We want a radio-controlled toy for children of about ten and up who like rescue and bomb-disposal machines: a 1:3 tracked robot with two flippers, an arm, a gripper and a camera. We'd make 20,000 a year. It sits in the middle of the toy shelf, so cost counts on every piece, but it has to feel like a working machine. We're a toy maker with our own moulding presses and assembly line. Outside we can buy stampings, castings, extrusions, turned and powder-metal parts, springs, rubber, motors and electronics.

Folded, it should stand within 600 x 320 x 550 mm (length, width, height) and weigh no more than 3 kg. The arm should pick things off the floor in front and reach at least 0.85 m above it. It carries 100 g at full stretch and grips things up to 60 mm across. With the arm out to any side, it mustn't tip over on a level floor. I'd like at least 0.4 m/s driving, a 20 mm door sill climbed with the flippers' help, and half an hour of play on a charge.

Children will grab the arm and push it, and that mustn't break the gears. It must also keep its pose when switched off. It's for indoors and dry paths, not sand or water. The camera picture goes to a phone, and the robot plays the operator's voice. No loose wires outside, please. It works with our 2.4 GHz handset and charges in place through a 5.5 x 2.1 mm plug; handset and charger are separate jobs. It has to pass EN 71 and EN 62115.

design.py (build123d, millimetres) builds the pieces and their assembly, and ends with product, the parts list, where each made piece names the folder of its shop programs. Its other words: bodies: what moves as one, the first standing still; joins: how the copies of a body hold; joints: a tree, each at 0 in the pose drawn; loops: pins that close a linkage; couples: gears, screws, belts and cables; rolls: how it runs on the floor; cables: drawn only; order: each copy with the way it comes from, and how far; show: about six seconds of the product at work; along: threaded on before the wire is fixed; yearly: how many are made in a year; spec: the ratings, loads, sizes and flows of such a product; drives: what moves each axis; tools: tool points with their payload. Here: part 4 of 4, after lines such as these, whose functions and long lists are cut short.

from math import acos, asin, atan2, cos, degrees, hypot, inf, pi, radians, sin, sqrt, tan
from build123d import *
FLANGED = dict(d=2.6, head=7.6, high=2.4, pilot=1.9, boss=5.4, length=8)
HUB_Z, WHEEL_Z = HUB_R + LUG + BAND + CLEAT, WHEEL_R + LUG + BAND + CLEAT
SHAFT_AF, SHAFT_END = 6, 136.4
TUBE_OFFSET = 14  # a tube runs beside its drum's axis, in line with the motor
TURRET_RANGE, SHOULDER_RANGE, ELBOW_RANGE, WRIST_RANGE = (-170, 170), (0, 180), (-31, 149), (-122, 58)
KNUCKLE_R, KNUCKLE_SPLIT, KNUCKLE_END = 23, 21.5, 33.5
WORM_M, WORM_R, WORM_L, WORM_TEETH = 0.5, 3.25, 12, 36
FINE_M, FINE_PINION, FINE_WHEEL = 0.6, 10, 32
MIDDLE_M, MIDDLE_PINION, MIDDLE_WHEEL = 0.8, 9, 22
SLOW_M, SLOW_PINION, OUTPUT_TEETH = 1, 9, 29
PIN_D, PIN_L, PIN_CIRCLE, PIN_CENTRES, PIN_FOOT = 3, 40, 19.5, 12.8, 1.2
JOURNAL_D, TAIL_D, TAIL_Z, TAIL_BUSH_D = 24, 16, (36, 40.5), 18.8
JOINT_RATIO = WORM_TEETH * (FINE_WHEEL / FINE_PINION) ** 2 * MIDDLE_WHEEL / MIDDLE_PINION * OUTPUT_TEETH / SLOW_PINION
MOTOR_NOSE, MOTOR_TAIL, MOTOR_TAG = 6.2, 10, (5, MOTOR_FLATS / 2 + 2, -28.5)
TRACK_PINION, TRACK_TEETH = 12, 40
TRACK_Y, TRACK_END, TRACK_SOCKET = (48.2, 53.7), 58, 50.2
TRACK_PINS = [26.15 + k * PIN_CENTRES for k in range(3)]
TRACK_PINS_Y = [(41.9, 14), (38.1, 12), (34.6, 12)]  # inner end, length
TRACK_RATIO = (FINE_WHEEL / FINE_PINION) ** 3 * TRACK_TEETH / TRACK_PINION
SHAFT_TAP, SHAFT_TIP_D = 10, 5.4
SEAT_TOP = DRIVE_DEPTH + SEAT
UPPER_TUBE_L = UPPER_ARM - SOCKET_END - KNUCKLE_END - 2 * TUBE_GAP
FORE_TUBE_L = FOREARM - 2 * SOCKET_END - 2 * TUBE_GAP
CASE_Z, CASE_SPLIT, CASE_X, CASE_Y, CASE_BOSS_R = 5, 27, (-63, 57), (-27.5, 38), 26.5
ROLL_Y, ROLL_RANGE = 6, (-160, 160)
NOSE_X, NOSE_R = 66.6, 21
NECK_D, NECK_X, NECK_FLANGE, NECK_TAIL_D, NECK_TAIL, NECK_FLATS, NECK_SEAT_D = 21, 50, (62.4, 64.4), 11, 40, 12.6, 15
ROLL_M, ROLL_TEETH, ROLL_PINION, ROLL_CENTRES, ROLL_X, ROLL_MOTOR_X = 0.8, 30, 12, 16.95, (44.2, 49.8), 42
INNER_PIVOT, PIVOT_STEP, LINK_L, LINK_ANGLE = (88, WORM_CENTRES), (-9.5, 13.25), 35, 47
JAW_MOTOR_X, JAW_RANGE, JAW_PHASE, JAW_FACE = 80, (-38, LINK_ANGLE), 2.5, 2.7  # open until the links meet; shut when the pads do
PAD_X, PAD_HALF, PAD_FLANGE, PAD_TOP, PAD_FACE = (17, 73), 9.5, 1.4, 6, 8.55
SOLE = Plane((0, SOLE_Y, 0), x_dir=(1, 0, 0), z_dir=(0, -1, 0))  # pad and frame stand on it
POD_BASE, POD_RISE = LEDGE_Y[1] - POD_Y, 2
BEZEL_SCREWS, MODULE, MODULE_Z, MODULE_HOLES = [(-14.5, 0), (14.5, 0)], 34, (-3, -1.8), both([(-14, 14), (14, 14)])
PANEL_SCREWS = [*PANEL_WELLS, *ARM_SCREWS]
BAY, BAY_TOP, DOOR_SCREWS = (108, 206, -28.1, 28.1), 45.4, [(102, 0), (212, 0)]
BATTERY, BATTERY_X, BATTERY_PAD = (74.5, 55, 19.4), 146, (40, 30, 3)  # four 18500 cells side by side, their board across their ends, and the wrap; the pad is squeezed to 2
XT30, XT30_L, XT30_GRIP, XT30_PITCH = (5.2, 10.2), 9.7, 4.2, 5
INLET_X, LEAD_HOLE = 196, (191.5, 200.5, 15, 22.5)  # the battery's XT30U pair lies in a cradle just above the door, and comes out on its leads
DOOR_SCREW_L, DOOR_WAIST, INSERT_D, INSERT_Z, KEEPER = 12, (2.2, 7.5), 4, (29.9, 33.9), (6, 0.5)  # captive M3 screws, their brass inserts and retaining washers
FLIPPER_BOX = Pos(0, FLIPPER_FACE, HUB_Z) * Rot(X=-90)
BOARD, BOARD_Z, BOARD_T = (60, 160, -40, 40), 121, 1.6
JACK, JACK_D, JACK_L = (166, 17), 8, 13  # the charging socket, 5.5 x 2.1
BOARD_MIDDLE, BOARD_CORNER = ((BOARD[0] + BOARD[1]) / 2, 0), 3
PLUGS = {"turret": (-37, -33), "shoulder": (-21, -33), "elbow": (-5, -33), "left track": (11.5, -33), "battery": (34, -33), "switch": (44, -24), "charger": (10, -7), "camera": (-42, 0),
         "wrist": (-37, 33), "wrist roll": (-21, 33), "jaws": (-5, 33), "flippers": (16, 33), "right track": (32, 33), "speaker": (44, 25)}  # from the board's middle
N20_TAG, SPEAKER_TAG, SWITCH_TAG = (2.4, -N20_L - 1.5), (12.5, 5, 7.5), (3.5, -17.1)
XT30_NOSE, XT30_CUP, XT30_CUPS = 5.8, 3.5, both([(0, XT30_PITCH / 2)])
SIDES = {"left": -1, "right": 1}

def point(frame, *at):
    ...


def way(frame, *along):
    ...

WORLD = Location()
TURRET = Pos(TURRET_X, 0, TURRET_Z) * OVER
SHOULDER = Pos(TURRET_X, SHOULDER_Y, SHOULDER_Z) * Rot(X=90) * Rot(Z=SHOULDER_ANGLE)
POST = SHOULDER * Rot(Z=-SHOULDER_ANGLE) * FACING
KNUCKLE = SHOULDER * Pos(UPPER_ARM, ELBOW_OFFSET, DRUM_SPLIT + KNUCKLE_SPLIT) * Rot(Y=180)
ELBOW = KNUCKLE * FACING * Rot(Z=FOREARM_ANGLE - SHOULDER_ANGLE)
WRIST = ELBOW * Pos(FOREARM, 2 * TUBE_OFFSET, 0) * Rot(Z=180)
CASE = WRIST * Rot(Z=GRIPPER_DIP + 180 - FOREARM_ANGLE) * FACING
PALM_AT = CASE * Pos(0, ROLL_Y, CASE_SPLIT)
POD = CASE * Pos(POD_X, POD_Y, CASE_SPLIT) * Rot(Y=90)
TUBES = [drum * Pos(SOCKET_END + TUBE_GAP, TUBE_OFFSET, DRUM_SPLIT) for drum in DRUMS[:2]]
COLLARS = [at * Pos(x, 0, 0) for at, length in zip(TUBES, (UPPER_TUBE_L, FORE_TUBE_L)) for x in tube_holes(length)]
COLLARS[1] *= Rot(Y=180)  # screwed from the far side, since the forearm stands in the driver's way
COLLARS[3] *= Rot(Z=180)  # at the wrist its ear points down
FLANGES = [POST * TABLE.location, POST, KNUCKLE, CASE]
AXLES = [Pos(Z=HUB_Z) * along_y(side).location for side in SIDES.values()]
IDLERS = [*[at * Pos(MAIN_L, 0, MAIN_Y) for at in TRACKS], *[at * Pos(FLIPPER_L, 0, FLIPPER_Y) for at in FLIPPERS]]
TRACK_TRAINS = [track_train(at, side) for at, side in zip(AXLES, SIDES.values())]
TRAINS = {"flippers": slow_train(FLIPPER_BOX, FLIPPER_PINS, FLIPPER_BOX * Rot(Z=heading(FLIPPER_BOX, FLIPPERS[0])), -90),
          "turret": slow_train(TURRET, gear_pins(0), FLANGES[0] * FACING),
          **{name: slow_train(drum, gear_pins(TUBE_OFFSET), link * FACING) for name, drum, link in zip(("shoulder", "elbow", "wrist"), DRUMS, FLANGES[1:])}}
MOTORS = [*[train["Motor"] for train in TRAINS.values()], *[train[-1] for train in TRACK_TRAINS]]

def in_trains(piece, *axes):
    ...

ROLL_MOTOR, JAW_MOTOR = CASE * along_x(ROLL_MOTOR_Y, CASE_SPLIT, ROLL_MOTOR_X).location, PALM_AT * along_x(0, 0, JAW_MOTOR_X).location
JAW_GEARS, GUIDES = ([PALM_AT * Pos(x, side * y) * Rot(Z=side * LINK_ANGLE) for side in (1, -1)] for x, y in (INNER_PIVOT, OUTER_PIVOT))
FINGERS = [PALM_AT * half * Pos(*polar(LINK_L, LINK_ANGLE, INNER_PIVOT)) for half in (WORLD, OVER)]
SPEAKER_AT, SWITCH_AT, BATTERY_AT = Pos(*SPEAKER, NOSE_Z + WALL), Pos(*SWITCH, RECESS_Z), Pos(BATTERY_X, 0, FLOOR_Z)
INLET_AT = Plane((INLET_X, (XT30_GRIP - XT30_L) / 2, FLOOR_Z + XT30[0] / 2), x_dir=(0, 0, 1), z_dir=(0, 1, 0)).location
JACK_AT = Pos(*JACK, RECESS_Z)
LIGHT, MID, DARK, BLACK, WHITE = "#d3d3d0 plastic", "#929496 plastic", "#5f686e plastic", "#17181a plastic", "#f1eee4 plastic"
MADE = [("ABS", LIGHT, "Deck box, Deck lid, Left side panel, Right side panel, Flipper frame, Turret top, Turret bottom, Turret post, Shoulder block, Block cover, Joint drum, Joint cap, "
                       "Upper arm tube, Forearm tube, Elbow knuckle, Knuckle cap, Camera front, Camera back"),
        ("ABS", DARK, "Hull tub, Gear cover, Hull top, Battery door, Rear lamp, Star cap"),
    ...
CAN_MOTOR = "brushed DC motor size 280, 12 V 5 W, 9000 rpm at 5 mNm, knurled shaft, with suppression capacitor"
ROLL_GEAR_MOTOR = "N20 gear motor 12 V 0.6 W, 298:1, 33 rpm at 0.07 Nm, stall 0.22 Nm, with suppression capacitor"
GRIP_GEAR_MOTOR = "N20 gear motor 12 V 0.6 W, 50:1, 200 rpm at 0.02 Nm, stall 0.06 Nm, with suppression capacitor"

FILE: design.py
FLANGED_SCREW = {"bought": "flange head tapping screw for plastics 2.6 x 8", "material": "steel", "finish": "nickel", "grams": 0.6,
                 "threads": [{"male": True, "d": FLANGED["d"], "pitch": -1.1, "from": [0, 0, 0], "to": [0, 0, -FLANGED["length"]]}]}
BOUGHT = [({"bought": "TAPPING 2.9x9.5", "finish": "zinc steel"}, "Gear cover screw, Hull screw, Deck screw, Lid screw, Lamp screw, Panel screw, Turret screw"),
          ({"bought": "TAPPING 2.9x13", "finish": "zinc steel"}, "Flange screw"),
          ({"bought": "TAPPING 2.2x9.5", "finish": "zinc steel"}, "Drum screw, Barrel screw, Block screw, Knuckle screw, Collar screw, Case screw, Camera screw, Bezel screw, Board screw"),
          (FLANGED_SCREW, "Speaker screw, Wheel screw, Palm screw, Link screw, Guide screw, Finger screw"),
          ({"bought": "ISO7045 M3x10", "finish": "zinc steel"}, "Shaft screw"),  # with a nylon locking patch
          ({"bought": f"hardened dowel pin ISO 8734 3 x {PIN_L}", "material": "bearing steel 100Cr6", "finish": "steel", "grams": 2.2}, "Gear pin"),
          ({"bought": f"ISO2338 3x{TRACK_PINS_Y[0][1]}"}, "Third gear pin"),
          ({"bought": f"ISO2338 3x{TRACK_PINS_Y[1][1]}"}, "Short gear pin"),
          ({"bought": f"captive pan head screw M3 x {DOOR_SCREW_L} with waisted shank", "material": "steel", "finish": "zinc steel", "grams": 0.8,
            "threads": [{"male": True, "d": 3, "pitch": 0.5, "from": [0, 0, -DOOR_WAIST[1]], "to": [0, 0, -DOOR_SCREW_L]}]}, "Door screw"),
          ({"bought": "retaining washer for captive screws M3", "material": "PA6", "finish": WHITE, "grams": 0.02, "flexible": True}, "Retaining washer"),
          ({"bought": "INSERT M3x4", "finish": "brass"}, "Door insert"),
          ({"bought": "self-adhesive EVA foam pad 40 x 30 x 3", "material": "foam", "finish": "black foam", "grams": 0.3}, "Battery pad"),
          ({"bought": "JACK 5.5x2.1"}, "Charging socket"),
          ({"bought": "ISO4035 M8x1", "finish": "zinc steel"}, "Socket nut"),
          ({"bought": "SWITCH rocker"}, "Main switch"),
          ({"bought": CAN_MOTOR, "material": "steel", "finish": "zinc steel", "grams": 37}, "Motor"),
          ({"bought": CAN_MOTOR, "material": "steel", "finish": "steel", "grams": 1.2}, "Motor rotor"),
          *[({"bought": unit, "material": "steel", "finish": finish, "grams": grams}, name + part)
            for unit, name in ((ROLL_GEAR_MOTOR, "Roll motor"), (GRIP_GEAR_MOTOR, "Grip motor")) for part, finish, grams in (("", "brass", 9), (" shaft", "steel", 1))],
          ({"bought": "XT30U-M connector, 15 A", "material": "PA6", "finish": "yellow plastic", "grams": 1}, "Battery socket"),
          ({"bought": "XT30U-F connector, 15 A", "material": "PA6", "finish": "yellow plastic", "grams": 1}, "Battery plug"),
          ({"bought": "Wi-Fi camera module 1280 x 720, 5 V 1.5 W, with M12 lens and audio output", "material": "FR4", "finish": "black plastic", "grams": 12}, "Camera module"),
          ({"bought": "LiFePO4 battery pack 12.8 V 0.8 Ah with protection board, thermistor and lead", "material": "PVC", "finish": "blue plastic", "grams": 115}, "Battery"),
          ({"bought": "speaker 36 mm 8 ohm 1 W", "material": "steel", "finish": "black plastic", "grams": 14}, "Speaker")]

pieces = {name: {"folder": name.lower().replace(" ", "_"), "material": material, "finish": finish} for material, finish, names in MADE for name in names.split(", ")}
pieces |= {name: dict(what) for what, names in BOUGHT for name in names.split(", ")}
pieces["Flipper shaft"]["threads"] = [{"male": False, "d": 3, "pitch": 0.5, "from": [0, 0, side * SHAFT_END], "to": [0, 0, side * (SHAFT_END - SHAFT_TAP)]} for side in (-1, 1)]


def named(names, *numbers):
    """The copies of these pieces that have these numbers; the first, if none is given."""
    return [f"{name}-{k}" for name in names.split(", ") for k in numbers or [1]]


def pair(k):
    return 2 * k - 1, 2 * k


def up_to(count):
    return range(1, count + 1)


# Flippers, turret, shoulder, elbow, wrist: the piece with the teeth, then the one that is moulded or pushed onto it
OUTPUTS = [["Flipper gear-1"], ["Output gear-1"], ["Output ring-1", "Output hub-1"], ["Output ring-2", "Output hub-2"], ["Output gear-2"]]
CLUTCHES = [[f"Clutch pinion-{k}", coil] for k, coil in enumerate(("Clutch spring-1", "Light clutch spring-1", "Strong clutch spring-1", "Clutch spring-2", "Light clutch spring-2"), 1)]
JAWS = [named("Jaw gear, Jaw axle", k) for k in (1, 2)]


def gears(k):
    """One slow axis's gears, in the order in which they go in. They are greased with silicone grease, as are their pins, bearings and thrust faces."""
    return [OUTPUTS[k - 1], named("Slow gear", k), named("Middle gear", k), CLUTCHES[k - 1], named("Clutch wheel", k), named("Worm wheel", k)]


def gearbox(k):
    return [f"Motor-{k}", *named("Gear pin", *pair(k)), *named("Bearing plate, Tail bush", k - 1)]


def drum(k):
    return [*named("Joint drum, Joint cap", k), *gearbox(k + 2), *named("Drum screw", *pair(k + 1))]


def collars(*numbers):
    return [*named("Collar cap, Collar base", *numbers), *named("Collar screw", *[n for k in numbers for n in pair(k)])]


def flange(k):
    return [*OUTPUTS[k], *named("Flange screw", *pair(k))]


bodies = {"hull": ["Hull tub-1"],
          "flippers": [*named("Flipper shaft, Flipper gear"), *named("Shaft bush, Flipper hub, Flipper frame, Star cap, Shaft screw, Flipper track", 1, 2), *named("Wheel screw", 3, 4)],
          "turret": [*named("Turret post, Shoulder block, Block cover"), *named("Block screw", 1, 2), *flange(1), *flange(2)],
          "upper arm": [*drum(1), *named("Upper arm tube, Elbow knuckle, Knuckle cap"), *collars(1, 2), *named("Knuckle screw", 1, 2), *flange(3)],
          "forearm": [*drum(2), *drum(3), "Forearm tube-1", *collars(3, 4)],
          "gripper": [*named("Gripper case, Gripper cover, Roll motor, Camera front, Camera back, Camera bezel, Camera module"), *named("Case screw, Camera screw", 1, 2, 3), *named("Bezel screw", 1, 2), *flange(4)],
          "palm": [*named("Palm base, Palm cap, Palm screw, Roll gear, Grip motor"), *named("Guide screw", *up_to(4))]}
joints, couples, loops = [], [], []
joins = [["Main switch-1", "Deck lid-1", "snap"], ["Roll pinion-1", "Roll motor shaft-1", "press"], ["Jaw worm-1", "Grip motor shaft-1", "glue"], ["Battery pad-1", "Hull tub-1", "glue"],
         *[[f"Door insert-{k}", "Hull tub-1", "press"] for k in (1, 2)], *[[f"Gear pin-{k}", "Flipper plate-1", "press"] for k in (1, 2)], *[[*named("Flipper hub, Flipper frame", k), "press"] for k in (1, 2)],
         *[[*reversed(both_pieces), "overmould"] for both_pieces in OUTPUTS + JAWS if len(both_pieces) == 2], *[[coil, pinion, "press"] for pinion, coil in CLUTCHES],
         *[[half, tube_copy, "clamp"] for k, tube_copy in enumerate(named("Upper arm tube, Forearm tube"), 1) for half in named("Collar cap, Collar base", *pair(k))],
         ["Battery plug-1", "Battery socket-1", "press"]]  # the plug holds by its sprung contacts and comes out by hand


def hinge(name, on, moves, frame, axis=(0, 0, 1), at=(0, 0, 0), span=None):
    """moves: a body's name."""
    if not isinstance(moves, str):
        bodies[name], moves = moves, name
    joints.append({"name": name, "type": "hinge", "on": on, "moves": moves, "at": point(frame, *at), "axis": way(frame, *axis), **({"range": list(span)} if span else {})})


def couple(follows, drive, ratio, *between):
    couples.append({"follows": follows, "drive": drive, "ratio": ratio, "between": list(between)})


# joint: the body that it stands on, the body that it moves, the body that carries its gearbox, the way of its axis and of its output gear along the gearbox's z, and its range
# The flippers turn all round once the arm is unfolded; the folded forearm lies in the left one's way.
SLOW_AXES = {"flippers": ("hull", "flippers", "hull", 1, 1, None), "turret": ("hull", "turret", "hull", -1, -1, TURRET_RANGE), "shoulder": ("turret", "upper arm", "upper arm", 1, -1, SHOULDER_RANGE),
             "elbow": ("upper arm", "forearm", "forearm", -1, 1, ELBOW_RANGE), "wrist": ("forearm", "gripper", "forearm", 1, 1, WRIST_RANGE)}
for k, (name, (on, moves, carrier, axis, sense, span)) in enumerate(SLOW_AXES.items(), 1):
    train = TRAINS[name]
    hinge(name, on, moves, train["box"], (0, 0, axis), span=span)
    output, slow, middle, clutch_gear, clutch_wheel, worm_wheel = gears(k)
    stages = [("slow gear", "Slow gear", slow, -sense * OUTPUT_TEETH / SLOW_PINION), ("middle gear", "Middle gear", middle, -MIDDLE_WHEEL / MIDDLE_PINION),
              ("clutch", "Clutch", clutch_gear + clutch_wheel, -FINE_WHEEL / FINE_PINION),
              ("worm wheel", "Worm wheel", worm_wheel, -FINE_WHEEL / FINE_PINION), ("rotor", "Worm", named("Worm, Motor rotor", k), -WORM_TEETH)]
    drive, mate = name, output[0]
    for stage, place, parts, ratio in stages:
        hinge(f"{name} {stage}", carrier, parts, train[place])
        couple(f"{name} {stage}", drive, ratio, parts[0], mate)
        drive, mate = f"{name} {stage}", parts[-1]
    joins.append([f"Worm-{k}", f"Motor rotor-{k}", "press"])

for k, (side, sign) in enumerate(SIDES.items(), 1):
    track, drive, mate = f"{side} track", f"{side} track", "Sleeve gear"
    hinge(track, "hull", [f"Sleeve gear-{k}", *named("Hub wheel", k, k + 2)], AXLES[k - 1], (0, 0, -sign), (0, 0, TRACK_END))
    for (stage, part), at in zip((("third gear", "Third track gear"), ("second gear", "Second track gear"), ("first gear", "First track gear"), ("rotor", "Motor pinion")), TRACK_TRAINS[k - 1]):
        hinge(f"{track} {stage}", "hull", [f"{part}-{k}", *[f"Motor rotor-{k + 5}"] * (stage == "rotor")], at, (0, 0, sign))
        couple(f"{track} {stage}", drive, -TRACK_TEETH / TRACK_PINION if drive == track else -FINE_WHEEL / FINE_PINION, f"{part}-{k}", f"{mate}-{k}")
        drive, mate = f"{track} {stage}", part
    for wheel, on, n, belt_name in ((f"{side} rear wheel", "hull", k, "Main track"), (f"{side} tip wheel", "flippers", k + 2, "Flipper track")):
        hinge(wheel, on, [f"Spoked wheel-{n}"], IDLERS[n - 1], (0, 0, -sign))
        couples.append({"follows": wheel, "drive": track, "between": [f"Spoked wheel-{n}", f"Hub wheel-{n}"], "belt": f"{belt_name}-{k}"})
    joins.append([f"Motor pinion-{k}", f"Motor rotor-{k + 5}", "press"])

hinge("wrist roll", "gripper", "palm", PALM_AT, (1, 0, 0), (NOSE_X, 0, 0), ROLL_RANGE)
hinge("roll motor", "gripper", named("Roll pinion, Roll motor shaft"), ROLL_MOTOR)
couple("roll motor", "wrist roll", -ROLL_TEETH / ROLL_PINION, "Roll pinion-1", "Roll gear-1")
hinge("jaw motor", "palm", named("Jaw worm, Grip motor shaft"), JAW_MOTOR)
for k, (jaw, sign) in enumerate((("jaws", -1), ("lower jaw", 1)), 1):
    side = "upper" if k == 1 else "lower"
    hinge(jaw, "palm", [*JAWS[k - 1], *named("Drive link, Link screw", *pair(k))], JAW_GEARS[k - 1], (0, 0, sign), span=JAW_RANGE)
    hinge(f"{side} finger", jaw, [*named("Finger, Finger pad, Pad frame", k), *named("Finger screw", *pair(k), *pair(k + 2))], FINGERS[k - 1], span=JAW_RANGE)
    for n, face in zip(pair(k), ("far", "near")):
        hinge(f"{side} {face} guide", "palm", [f"Guide link-{n}"], GUIDES[k - 1], (0, 0, sign), span=JAW_RANGE)
        loops.append({"between": [f"{side} finger", f"{side} {face} guide"], "at": point(GUIDES[k - 1], LINK_L, 0, 0), "axis": way(PALM_AT, 0, 0, 1)})
    joins.append([f"Pad frame-{k}", f"Finger-{k}", "glue"])
couple("jaw motor", "jaws", WORM_TEETH, "Jaw worm-1", "Jaw gear-1")
couple("lower jaw", "jaw motor", 1 / WORM_TEETH, "Jaw gear-2", "Jaw worm-1")


def put(copies, frame=WORLD, along=(0, 0, 1), travel=30):
    return {"put": copies, "from": way(frame, *along), "travel": travel}


def each(names, frame=WORLD, along=(0, 0, 1), travel=30, k=1):
    return [put([copy], frame, along, travel) for copy in named(names, k)]


def group(name, steps, *how):
    """Built aside, then put in."""
    return [{"group": name, "steps": steps}, put([f"@{name}"], *how) if how else {"put": [f"@{name}"]}]


UP, DOWN, BACK, AHEAD = (0, 0, 1), (0, 0, -1), (-1, 0, 0), (1, 0, 0)


def motor_steps(k, gear_copy):
    return [{"put": named("Motor, Motor rotor", k)}, put([gear_copy], MOTORS[k - 1], travel=20)]


def gear_steps(k):
    box, steps = in_trains("box")[k - 1], []
    for first, *put_on in gears(k):
        steps += group(first.lower(), [{"put": [first]}, put(put_on, box)], box, UP, 45) if put_on else [put([first], box, travel=45)]
    return steps


def gearbox_steps(k, floor):
    box = in_trains("box")[k - 1]
    return [{"put": [floor]}, put([f"Bearing plate-{k - 1}"], box, travel=45), put(named("Gear pin", *pair(k)), box, travel=45), *gear_steps(k),
            *group(f"motor {k}", motor_steps(k, f"Worm-{k}"), box), put([f"Tail bush-{k - 1}"], box)]


def closing_steps(k, roof):
    box = in_trains("box")[k - 1]
    return [put([roof], box), put(named("Drum screw", *pair(k - 1)), box)]


def drum_steps(k):
    return [*gearbox_steps(k + 2, f"Joint drum-{k}"), *closing_steps(k + 2, f"Joint cap-{k}")]


def track_steps(k):
    """Each gear is lowered into the tub with its pin in it, and rolled down its mate into the pin's seats. The motor follows aslant."""
    at, steps, aslant = AXLES[k - 1], [], lambda length, angle: way(WORLD * Rot(Y=-angle), length, 0, 0)
    gears_and_pins = zip(named("Third track gear, Second track gear, First track gear", k), [f"Third gear pin-{k}", *named("Short gear pin", k, k + 2)])
    for (gear_copy, pin), x, (r, roll, reach) in zip(gears_and_pins, TRACK_PINS, [(SLOW_M * TRACK_PINION / 2, 12, 2.3), *[(FINE_M * FINE_PINION / 2, 20, 1.5)] * 2]):
        steps += [{"group": gear_copy.lower(), "steps": [{"put": [gear_copy]}, put([pin], at)]},
                  {"put": [f"@{gear_copy.lower()}"], "turn": {"at": [x - r, 0, HUB_Z], "axis": [0, -1, 0], "angle": roll}, "path": [aslant(reach, 22), [0, 0, 70]]}]
    return [*steps, {"group": f"motor {k + 5}", "steps": motor_steps(k + 5, f"Motor pinion-{k}")}, {"put": [f"@motor {k + 5}"], "path": [aslant(2, 62), [0, 0, 70]]}]


def collar_steps(k, slide=0):
    """slide: how far away along the tube the base is laid on, where the next link stands behind its place."""
    at, tube_at = COLLARS[k - 1], TUBES[k > 2]
    base = {"put": [f"Collar base-{k}"], "path": [way(at, 0, 0, -3.5), way(tube_at, slide, 0, 0), way(at, 0, 0, -40)]} if slide else put([f"Collar base-{k}"], at, DOWN)
    return [base, put([f"Collar cap-{k}"], at), put(named("Collar screw", *pair(k)), at)]


def finger_steps(k):
    sole = FINGERS[k - 1] * SOLE.location
    return [{"put": [f"Finger-{k}"]}, *each("Finger pad, Pad frame", sole, k=k)]


def link_steps(face, along):
    return [put(named("Drive link, Guide link", face, face + 2), PALM_AT, along), put([*named("Link screw, Guide screw", face, face + 2), *named("Finger screw", *range(face, 9, 2))], PALM_AT, along)]


HAND = [{"put": ["Palm base-1"]}, *group("jaw motor", [{"put": named("Grip motor, Grip motor shaft")}, put(["Jaw worm-1"], JAW_MOTOR)], PALM_AT, DOWN),
        *[step for ring, axle in JAWS for step in group(ring.lower(), [{"put": [ring]}, put([axle], PALM_AT)], PALM_AT, DOWN)],
        *each("Palm cap, Palm screw", PALM_AT, DOWN), put(["Roll gear-1"], PALM_AT, BACK), put(named("Drive link, Guide link", 1, 3), PALM_AT),
        *group("upper finger", finger_steps(1), PALM_AT, DOWN), *group("lower finger", finger_steps(2), PALM_AT, DOWN), link_steps(1, UP)[1], *link_steps(2, DOWN)]
CAMERA = [{"put": ["Camera front-1"]}, put(["Camera bezel-1"], POD), put(named("Bezel screw", 1, 2), POD, DOWN), *each("Camera module, Camera back", POD, DOWN), put(named("Camera screw", 1, 2, 3), POD, DOWN)]

# The arm is built from the gripper inward. Each gearbox is closed before its link is screwed on, so that the cap holds the output gear against the driver.
# A draw cord is laid through each box before that, and pulls the leads through with their plugs on; they pass through each tube before it is pushed on.
ARM = [*drum_steps(3), put(["Gripper case-1"], CASE), put(named("Flange screw", 7, 8), CASE), *group("hand", HAND, CASE, UP, 45),
       put(named("Roll motor, Roll motor shaft"), CASE), {"put": ["Roll pinion-1"], "path": [way(CASE, 8.2, 0, 0), way(CASE, 0, 0, 30)]},
       *group("camera", CAMERA, CASE, UP, 70), put(["Gripper cover-1"], CASE, travel=40), put(named("Case screw", 1, 2, 3), CASE),
       put(["Forearm tube-1"], ELBOW, BACK), *collar_steps(4, -80), *group("elbow", drum_steps(2), ELBOW, BACK), *collar_steps(3),
       put(["Elbow knuckle-1"], KNUCKLE), put(named("Flange screw", 5, 6), KNUCKLE), put(["Knuckle cap-1"], KNUCKLE), put(named("Knuckle screw", 1, 2), KNUCKLE),
       put(["Upper arm tube-1"], SHOULDER, BACK), *collar_steps(2, -100),
       *group("shoulder", drum_steps(1), SHOULDER, BACK), *collar_steps(1)]
TURRET_DRIVE = [*gearbox_steps(2, "Turret top-1"), *closing_steps(2, "Turret bottom-1"), put(named("Barrel screw", 1, 2), TURRET), put(["Turret post-1"]), put(named("Flange screw", 1, 2), travel=70)]
FLIPPER_DRIVE = [{"put": ["Flipper plate-1"]}, put(named("Gear pin", 1, 2), FLIPPER_BOX, travel=45), *gear_steps(1),
                 put(["Flipper shaft-1"], FLIPPER_BOX, DOWN, 170), *[step for k, at in enumerate(AXLES, 1) for step in each("Sleeve gear, Shaft bush", at, travel=100, k=k)]]

# The belts are endless, and are stretched over their wheels where the order says "opened"
# The lid, with the turret, is held beside the deck while the leads are plugged in. The arm rests beside the post on 80 mm of loose loom until the lid's screws are in; that slack is then coiled in the shoulder block.
order = [
    {"put": ["Hull tub-1"]}, put(named("Door insert", 1, 2), travel=70), put(["Battery pad-1"], along=DOWN),
    *group("motor 1", motor_steps(1, "Worm-1"), WORLD, UP, 70), *group("flipper drive", FLIPPER_DRIVE, WORLD, UP, 70), *track_steps(1), *track_steps(2),
    put(["Gear cover-1"], travel=70), put(named("Gear cover screw", *up_to(6)), travel=70),
    put(["Hull top-1"]), put(named("Hull screw", *up_to(5)), along=DOWN, travel=90),
    put(named("Rear lamp", 1, 2)), put(named("Lamp screw", 1, 2)),
    *[step for k, (at, panel) in enumerate(zip(AXLES, ("Left side panel-1", "Right side panel-1")), 1) for step in (
        put([panel], at), put(named("Panel screw", *[(k - 1) * len(PANEL_SCREWS) + n for n in up_to(len(PANEL_SCREWS))]), at, travel=45), put([f"Spoked wheel-{k}"], at), put([f"Wheel screw-{k}"], at),
        put([f"Hub wheel-{k}"], at, travel=100), {"put": [f"Main track-{k}"], "in_place": "opened"}, put([f"Hub wheel-{k + 2}"], at, travel=60),
        *group(f"flipper {k}", [{"put": [f"Flipper frame-{k}"]}, put([f"Flipper hub-{k}"], at, DOWN), *each("Spoked wheel, Wheel screw", at, k=k + 2)], at, UP, 45),
        *each("Star cap, Shaft screw", at, k=k), {"put": [f"Flipper track-{k}"], "in_place": "opened"})],
    put(["Deck box-1"]), put(named("Deck screw", *up_to(4)), travel=60),
    put(["Speaker-1"], travel=45), put(named("Speaker screw", 1, 2), travel=45), put(["Main board-1"], travel=45), put(named("Board screw", *up_to(4)), travel=45),
    *group("lid", [{"put": ["Deck lid-1"]}, *each("Main switch, Charging socket"), put(["Socket nut-1"], along=DOWN), *group("turret", TURRET_DRIVE, WORLD), put(named("Turret screw", *up_to(4)), along=DOWN)], WORLD, UP, 50),
    put(named("Lid screw", *up_to(6)), travel=60),
    *group("arm", ARM, SHOULDER), put(named("Flange screw", 3, 4), POST), *each("Shoulder block, Block cover", POST), put(named("Block screw", 1, 2), POST, travel=40),
    put(["Battery-1"], along=DOWN), *group("battery plugs", [{"put": ["Battery socket-1"]}, put(["Battery plug-1"], INLET_AT, DOWN)], WORLD, DOWN),
    *group("door", [{"put": ["Battery door-1"]}, put(named("Door screw", 1, 2), along=DOWN), put(named("Retaining washer", 1, 2))], WORLD, DOWN)]

# Rails: the battery's 12.8 V (3 A, resettable fuse, main switch, low-voltage cut-off) feeds nine DRV8231A bridges, which hold a can motor to 1 A, the wrist roll to 0.15 A and the jaws to 0.08 A;
# a buck converter gives 5 V 2 A for the camera and the speaker's amplifier, and a regulator 3.3 V 0.3 A for the controller and the 2.4 GHz receiver.
# The charging socket (14.6 V 0.5 A from a LiFePO4 charger) feeds the battery through a diode and the fuse; while it is live, the controller keeps all motors off.
# Each motor has a red and a black wire from its own bridge's plug. The wires of shoulder, elbow, wrist, wrist roll and jaws, and the camera's
# screened lead (5 V, ground, sound), run as one loom through the hollow output gears. The toy has no encoders, brakes or stop button:
# the worms hold the load, and the friction clutches of the five slow axes slip at the stops. Each bridge mirrors its motor's current to the controller, also while it chops.
# The controller turns a bridge off until its button is let go when the current stays for half a second over 9/10 of what that motor drew, held fast, at the final test,
# or when an arm axis has run one way for longer than its whole stroke takes. All bridges switch off when the radio link is lost.
WIRE_D, BATTERY_WIRE_D, CAMERA_LEAD_D, LOOM_R, LOOM_Z = 0.8, 1.2, 2, 1.55, 46
cables = []


def station(body, frame, at, along):
    return body, Vector(point(frame, *at)), Vector(way(frame, *along)).normalized()


def backward(stations):
    return [(body, at, -along) for body, at, along in reversed(stations)]


def through_drum(body, frame, offset=TUBE_OFFSET):
    """Out of the output gear, through the gap in its bearing, and over the motor."""
    return [station(body, frame, (0, 0, TAIL_Z[0] + 2), UP), station(body, frame, (6, 4.2, LOOM_Z - 0.5), (1, 0.7, 0)), station(body, frame, (27, offset, LOOM_Z), AHEAD), station(body, frame, (48, offset, LOOM_Z), AHEAD)]


def along_tube(body, frame, length):
    """With a wave of slack."""
    return [station(body, frame, at, AHEAD) for at in ((27, 0, 13.5), (0.5 * length, 0, -11))]


SERVICE_LOOP = [station("hull", WORLD, at, along) for at, along in (((118, -15, 143), AHEAD), ((133, 0, 144), (0, 1, 0)), ((118, 15, 145), BACK))]  # lets the lid lie beside the deck
TO_TURRET = [*SERVICE_LOOP, station("hull", WORLD, (78, 0, 152), (-1, 0, 0.25)), station("hull", TURRET, (68, 0, LOOM_Z), BACK)]
TO_SHOULDER = [*TO_TURRET, *backward(through_drum("hull", TURRET, 0)), station("turret", FLANGES[0], (0, 0, SEAT_TOP), UP), station("turret", POST, (0, -7, 12), (0, 1, 0)),
               station("turret", POST, (0, 0, SEAT_TOP), DOWN), *through_drum("upper arm", SHOULDER)]
TO_ELBOW = [*TO_SHOULDER, *along_tube("upper arm", TUBES[0], UPPER_TUBE_L), station("upper arm", KNUCKLE, (20, 3, KNUCKLE_SPLIT), BACK), station("upper arm", KNUCKLE, (0, 0, SEAT_TOP), DOWN), *through_drum("forearm", ELBOW)]
TO_WRIST = [*TO_ELBOW, *along_tube("forearm", TUBES[1], FORE_TUBE_L), station("forearm", WRIST, (80, TUBE_OFFSET, LOOM_Z - 0.5), BACK)]
TO_GRIPPER = [*TO_WRIST, *backward(through_drum("forearm", WRIST)), station("gripper", CASE, (0, 0, SEAT_TOP + 2), UP)]


def in_loom(stations, angle, r=LOOM_R):
    """One wire keeps its place round the loom's middle line."""
    side, before, shifted = Vector(0, 1, 0), stations[0][2], []
    for body, at, along in stations:
        if before.dot(along) > -0.99:
            side -= (before + along) * (side.dot(along) / (1 + before.dot(along)))
        side, before = (side - along * side.dot(along)).normalized(), along
        shifted.append((body, at + (side * cos(radians(angle)) + along.cross(side) * sin(radians(angle))) * r, along))
    return shifted


def at_plug(name, pin):
    (x, y), pitch = PLUGS[name], {"battery": 2.5, "switch": 2.5, "charger": 5}.get(name, 2)  # JST XH, EH and PH
    return station("hull", WORLD, (BOARD_MIDDLE[0] + x + pin * pitch / 2, y, BOARD_Z + BOARD_T), UP)


def over_board(name, pin):
    """Up from a plug and toward the service loop."""
    x, y = PLUGS[name]
    return [at_plug(name, pin), station("hull", WORLD, (BOARD_MIDDLE[0] + x + pin, y, 131), UP), station("hull", WORLD, (BOARD_MIDDLE[0] + x / 2 - 10, (y - 15) / 2 + pin, 139), (-x, -15 - y, 0))]


def under_lid(name, pin, side):
    """Up from a plug, and in a service loop round the rear of the deck."""
    x, y = PLUGS[name]
    loop = [((BOARD_MIDDLE[0] + x + pin, y, 131), UP), ((180, side * (36 + pin), 138), AHEAD), ((206 + pin, side * 20, 138), (0, -side, 0)), ((188, side * (12 - pin), 133), BACK)]
    return [at_plug(name, pin), *[station("hull", WORLD, at, along) for at, along in loop]]


def into_hull(name, pin, x):
    """Up from a plug, round the board's edge and down through the deck."""
    px, py = PLUGS[name]
    side, px = (1 if py > 0 else -1), BOARD_MIDDLE[0] + px + pin
    return [at_plug(name, pin), station("hull", WORLD, (px, py, 130), UP), station("hull", WORLD, (px, side * 39, 135), (0, side, 0)), station("hull", WORLD, (px, side * 43.5, 129), DOWN),
            station("hull", WORLD, (px, side * 43.5, 120), DOWN), station("hull", WORLD, (px, side * 24, 110), (0, -side, -0.2)), station("hull", WORLD, (x + pin, side * 4, 94), DOWN)]


def at_motor(body, k, pin, along=DOWN):
    x, y, z = MOTOR_TAG
    return station(body, MOTORS[k - 1], (pin * x, y, z), along)


def wire(stations, pin, d=WIRE_D):
    cables.append({"d": d, "finish": {-1: "red PVC", 1: "black PVC", 0: "grey PVC"}[pin], "through": [[body, [round(v, 2) for v in at], [round(v, 3) for v in along]] for body, at, along in stations]})


for pin in (-1, 1):
    lane = lambda stations, k: in_loom(stations, 72 * k + 18 * pin)
    roll_tag, jaw_tag = (station(body, frame, (0, pin * N20_TAG[0], N20_TAG[1]), UP) for body, frame in (("gripper", ROLL_MOTOR), ("palm", JAW_MOTOR)))
    wire([*over_board("turret", pin), *in_loom(TO_TURRET, 90 + 90 * pin, 4), at_motor("hull", 2, pin, (0, -0.4, 1))], pin)
    wire([*over_board("shoulder", pin), *lane(TO_SHOULDER, 0), at_motor("upper arm", 3, pin, (0, -0.4, -1))], pin)
    wire([*over_board("elbow", pin), *lane(TO_ELBOW, 1), at_motor("forearm", 4, pin, (0, -0.4, -1))], pin)
    wire([*over_board("wrist", pin), *lane(TO_WRIST, 2), at_motor("forearm", 5, pin, (0, -0.4, 1))], pin)
    wire([*over_board("wrist roll", pin), *lane(TO_GRIPPER, 3), station("gripper", CASE, (4, 14, CASE_SPLIT + pin * N20_TAG[0]), (0.2, 1, 0)), roll_tag], pin)
    wire([*over_board("jaws", pin), *lane(TO_GRIPPER, 4), station("gripper", PALM_AT, (22, 0, pin), AHEAD), station("palm", PALM_AT, (NECK_X - 4, 0, pin), AHEAD), jaw_tag], pin)
    wire([*into_hull("flippers", pin, 125), station("hull", WORLD, (100, pin * MOTOR_TAG[0], 64), (-1, 0, -0.3)), at_motor("hull", 1, -pin, UP)], pin)
    for k, (side, sign) in enumerate(SIDES.items(), 6):
        wire([*into_hull(f"{side} track", pin, 131), station("hull", WORLD, (100, sign * (6 + pin), 85), BACK), station("hull", WORLD, (76, sign * (6 + pin), 85), BACK),
              at_motor("hull", k, pin, (sign, -0.6, 0))], pin)
    cup = lambda z: station("hull", INLET_AT, (0, pin * XT30_PITCH / 2, z), DOWN)
    in_bay = lambda x, y, z, along: station("hull", WORLD, (INLET_X + x, y, z), along)
    wire([*into_hull("battery", pin, 139), station("hull", WORLD, (160, 2 * pin, 58), AHEAD), in_bay(-8, 19 + pin, 72, (1, 0.2, 0)), in_bay(pin, 19, BAY_TOP + 5, DOWN), in_bay(pin, 19, 35, DOWN), cup(XT30_L + XT30_CUP)], pin, BATTERY_WIRE_D)
    wire([cup(1 - XT30_GRIP - XT30_CUP), in_bay(2.5 * pin, -25, 34, UP), in_bay(2.5 * pin, -17, 41, (0, 1, 0)), station("hull", BATTERY_AT, (BATTERY[0] / 2, 2 * pin - 7, 13), BACK)], pin, BATTERY_WIRE_D)
    wire([*under_lid("switch", pin, -1), station("hull", SWITCH_AT, (pin * SWITCH_TAG[0], -2.4, SWITCH_TAG[1] + 2), (0, 1, 0))], pin, BATTERY_WIRE_D)
    wire([*under_lid("charger", pin, 1), station("hull", JACK_AT, (0, -2 * pin, -JACK_L), UP)], pin, BATTERY_WIRE_D)
    tag = station("hull", SPEAKER_AT, (1 - SPEAKER_TAG[0], pin * SPEAKER_TAG[1], SPEAKER_TAG[2]), (1, 0, -1))
    wire([at_plug("speaker", pin), station("hull", WORLD, (BOARD_MIDDLE[0] + PLUGS["speaker"][0] + pin + 5, PLUGS["speaker"][1] - 1, 132), (1, -0.3, 0)), tag], pin)
wire([*over_board("camera", 0), *TO_GRIPPER, station("gripper", CASE, (-22, 6, 24), (-1, 0.6, 0.2)), station("gripper", POD, (0, POD_BASE - 5, 0), (0, 1, 0)), station("gripper", POD, (0, POD_BASE + 3, 0), (0, 1, 0)),
      station("gripper", POD, (0, -13, MODULE_Z[0] - 2), (0, 1, 0))], 0, CAMERA_LEAD_D)

MOTOR_RPM, ROLL_MOTOR_RPM, GRIP_MOTOR_RPM = 9000, 33, 200
SLOW_SPEED = round(6 * MOTOR_RPM / JOINT_RATIO, 1)
SLOW_TORQUE = {"flippers": (2.5, 3.4), "turret": (0.6, 1.15), "shoulder": (3.5, 4.5), "elbow": (2, 3.4), "wrist": (0.8, 1.15)}  # N m at work, and where the clutch slips

product = {
    "name": "Toy robot with tracks, flippers and gripper arm",
    "yearly": 20000,
    "pieces": pieces, "bodies": bodies, "joins": joins, "joints": joints, "couples": couples, "loops": loops, "order": order, "cables": cables,
    "drives": [*[{"joint": name, "by": named("Motor, Motor rotor", k), "rated": rated, "peak": peak, "speed": SLOW_SPEED} for k, (name, (rated, peak)) in enumerate(SLOW_TORQUE.items(), 1)],
               *[{"joint": f"{side} track", "by": named("Motor, Motor rotor", k), "rated": 0.4, "peak": 0.7, "speed": round(6 * MOTOR_RPM / TRACK_RATIO)} for k, side in enumerate(SIDES, 6)],
               {"joint": "wrist roll", "by": named("Roll motor, Roll motor shaft"), "rated": 0.15, "peak": 0.5, "speed": round(6 * ROLL_MOTOR_RPM * ROLL_PINION / ROLL_TEETH)},
               {"joint": "jaws", "by": named("Grip motor, Grip motor shaft"), "rated": 0.28, "peak": 0.48, "speed": round(6 * GRIP_MOTOR_RPM / WORM_TEETH)}],
    "tools": [{"on": "Finger pad-1", "at": point(FINGERS[0] * SOLE.location, sum(PAD_X) / 2, 0, PAD_TOP), "payload_kg": 0.1}],
    "rolls": {"along": [-1, 0, 0], "wheels": [[f"{side} track", f"Hub wheel-{k}"] for k, side in enumerate(SIDES, 1)]},
    "show": [{"move": {"roll": 200, "flippers": 50}, "seconds": 1.2},
             {"move": {"flippers": 0, "shoulder": 120, "elbow": 56, "wrist": -40, "jaws": JAW_RANGE[0]}, "seconds": 1.5},
             {"move": {"jaws": JAW_RANGE[1]}, "seconds": 0.6},
             {"move": {"turret": -60, "shoulder": 75, "elbow": 75, "wrist": 0, "wrist roll": 90}, "seconds": 1.4},
             {"move": {"turret": 0, "shoulder": 0, "elbow": 0, "wrist roll": 0, "jaws": 0}, "seconds": 1.5}],
    "spec": {"grams": 2400, "volts": 12.8, "watts": 15, "run_hours": 0.5, "use": "toy"},
}
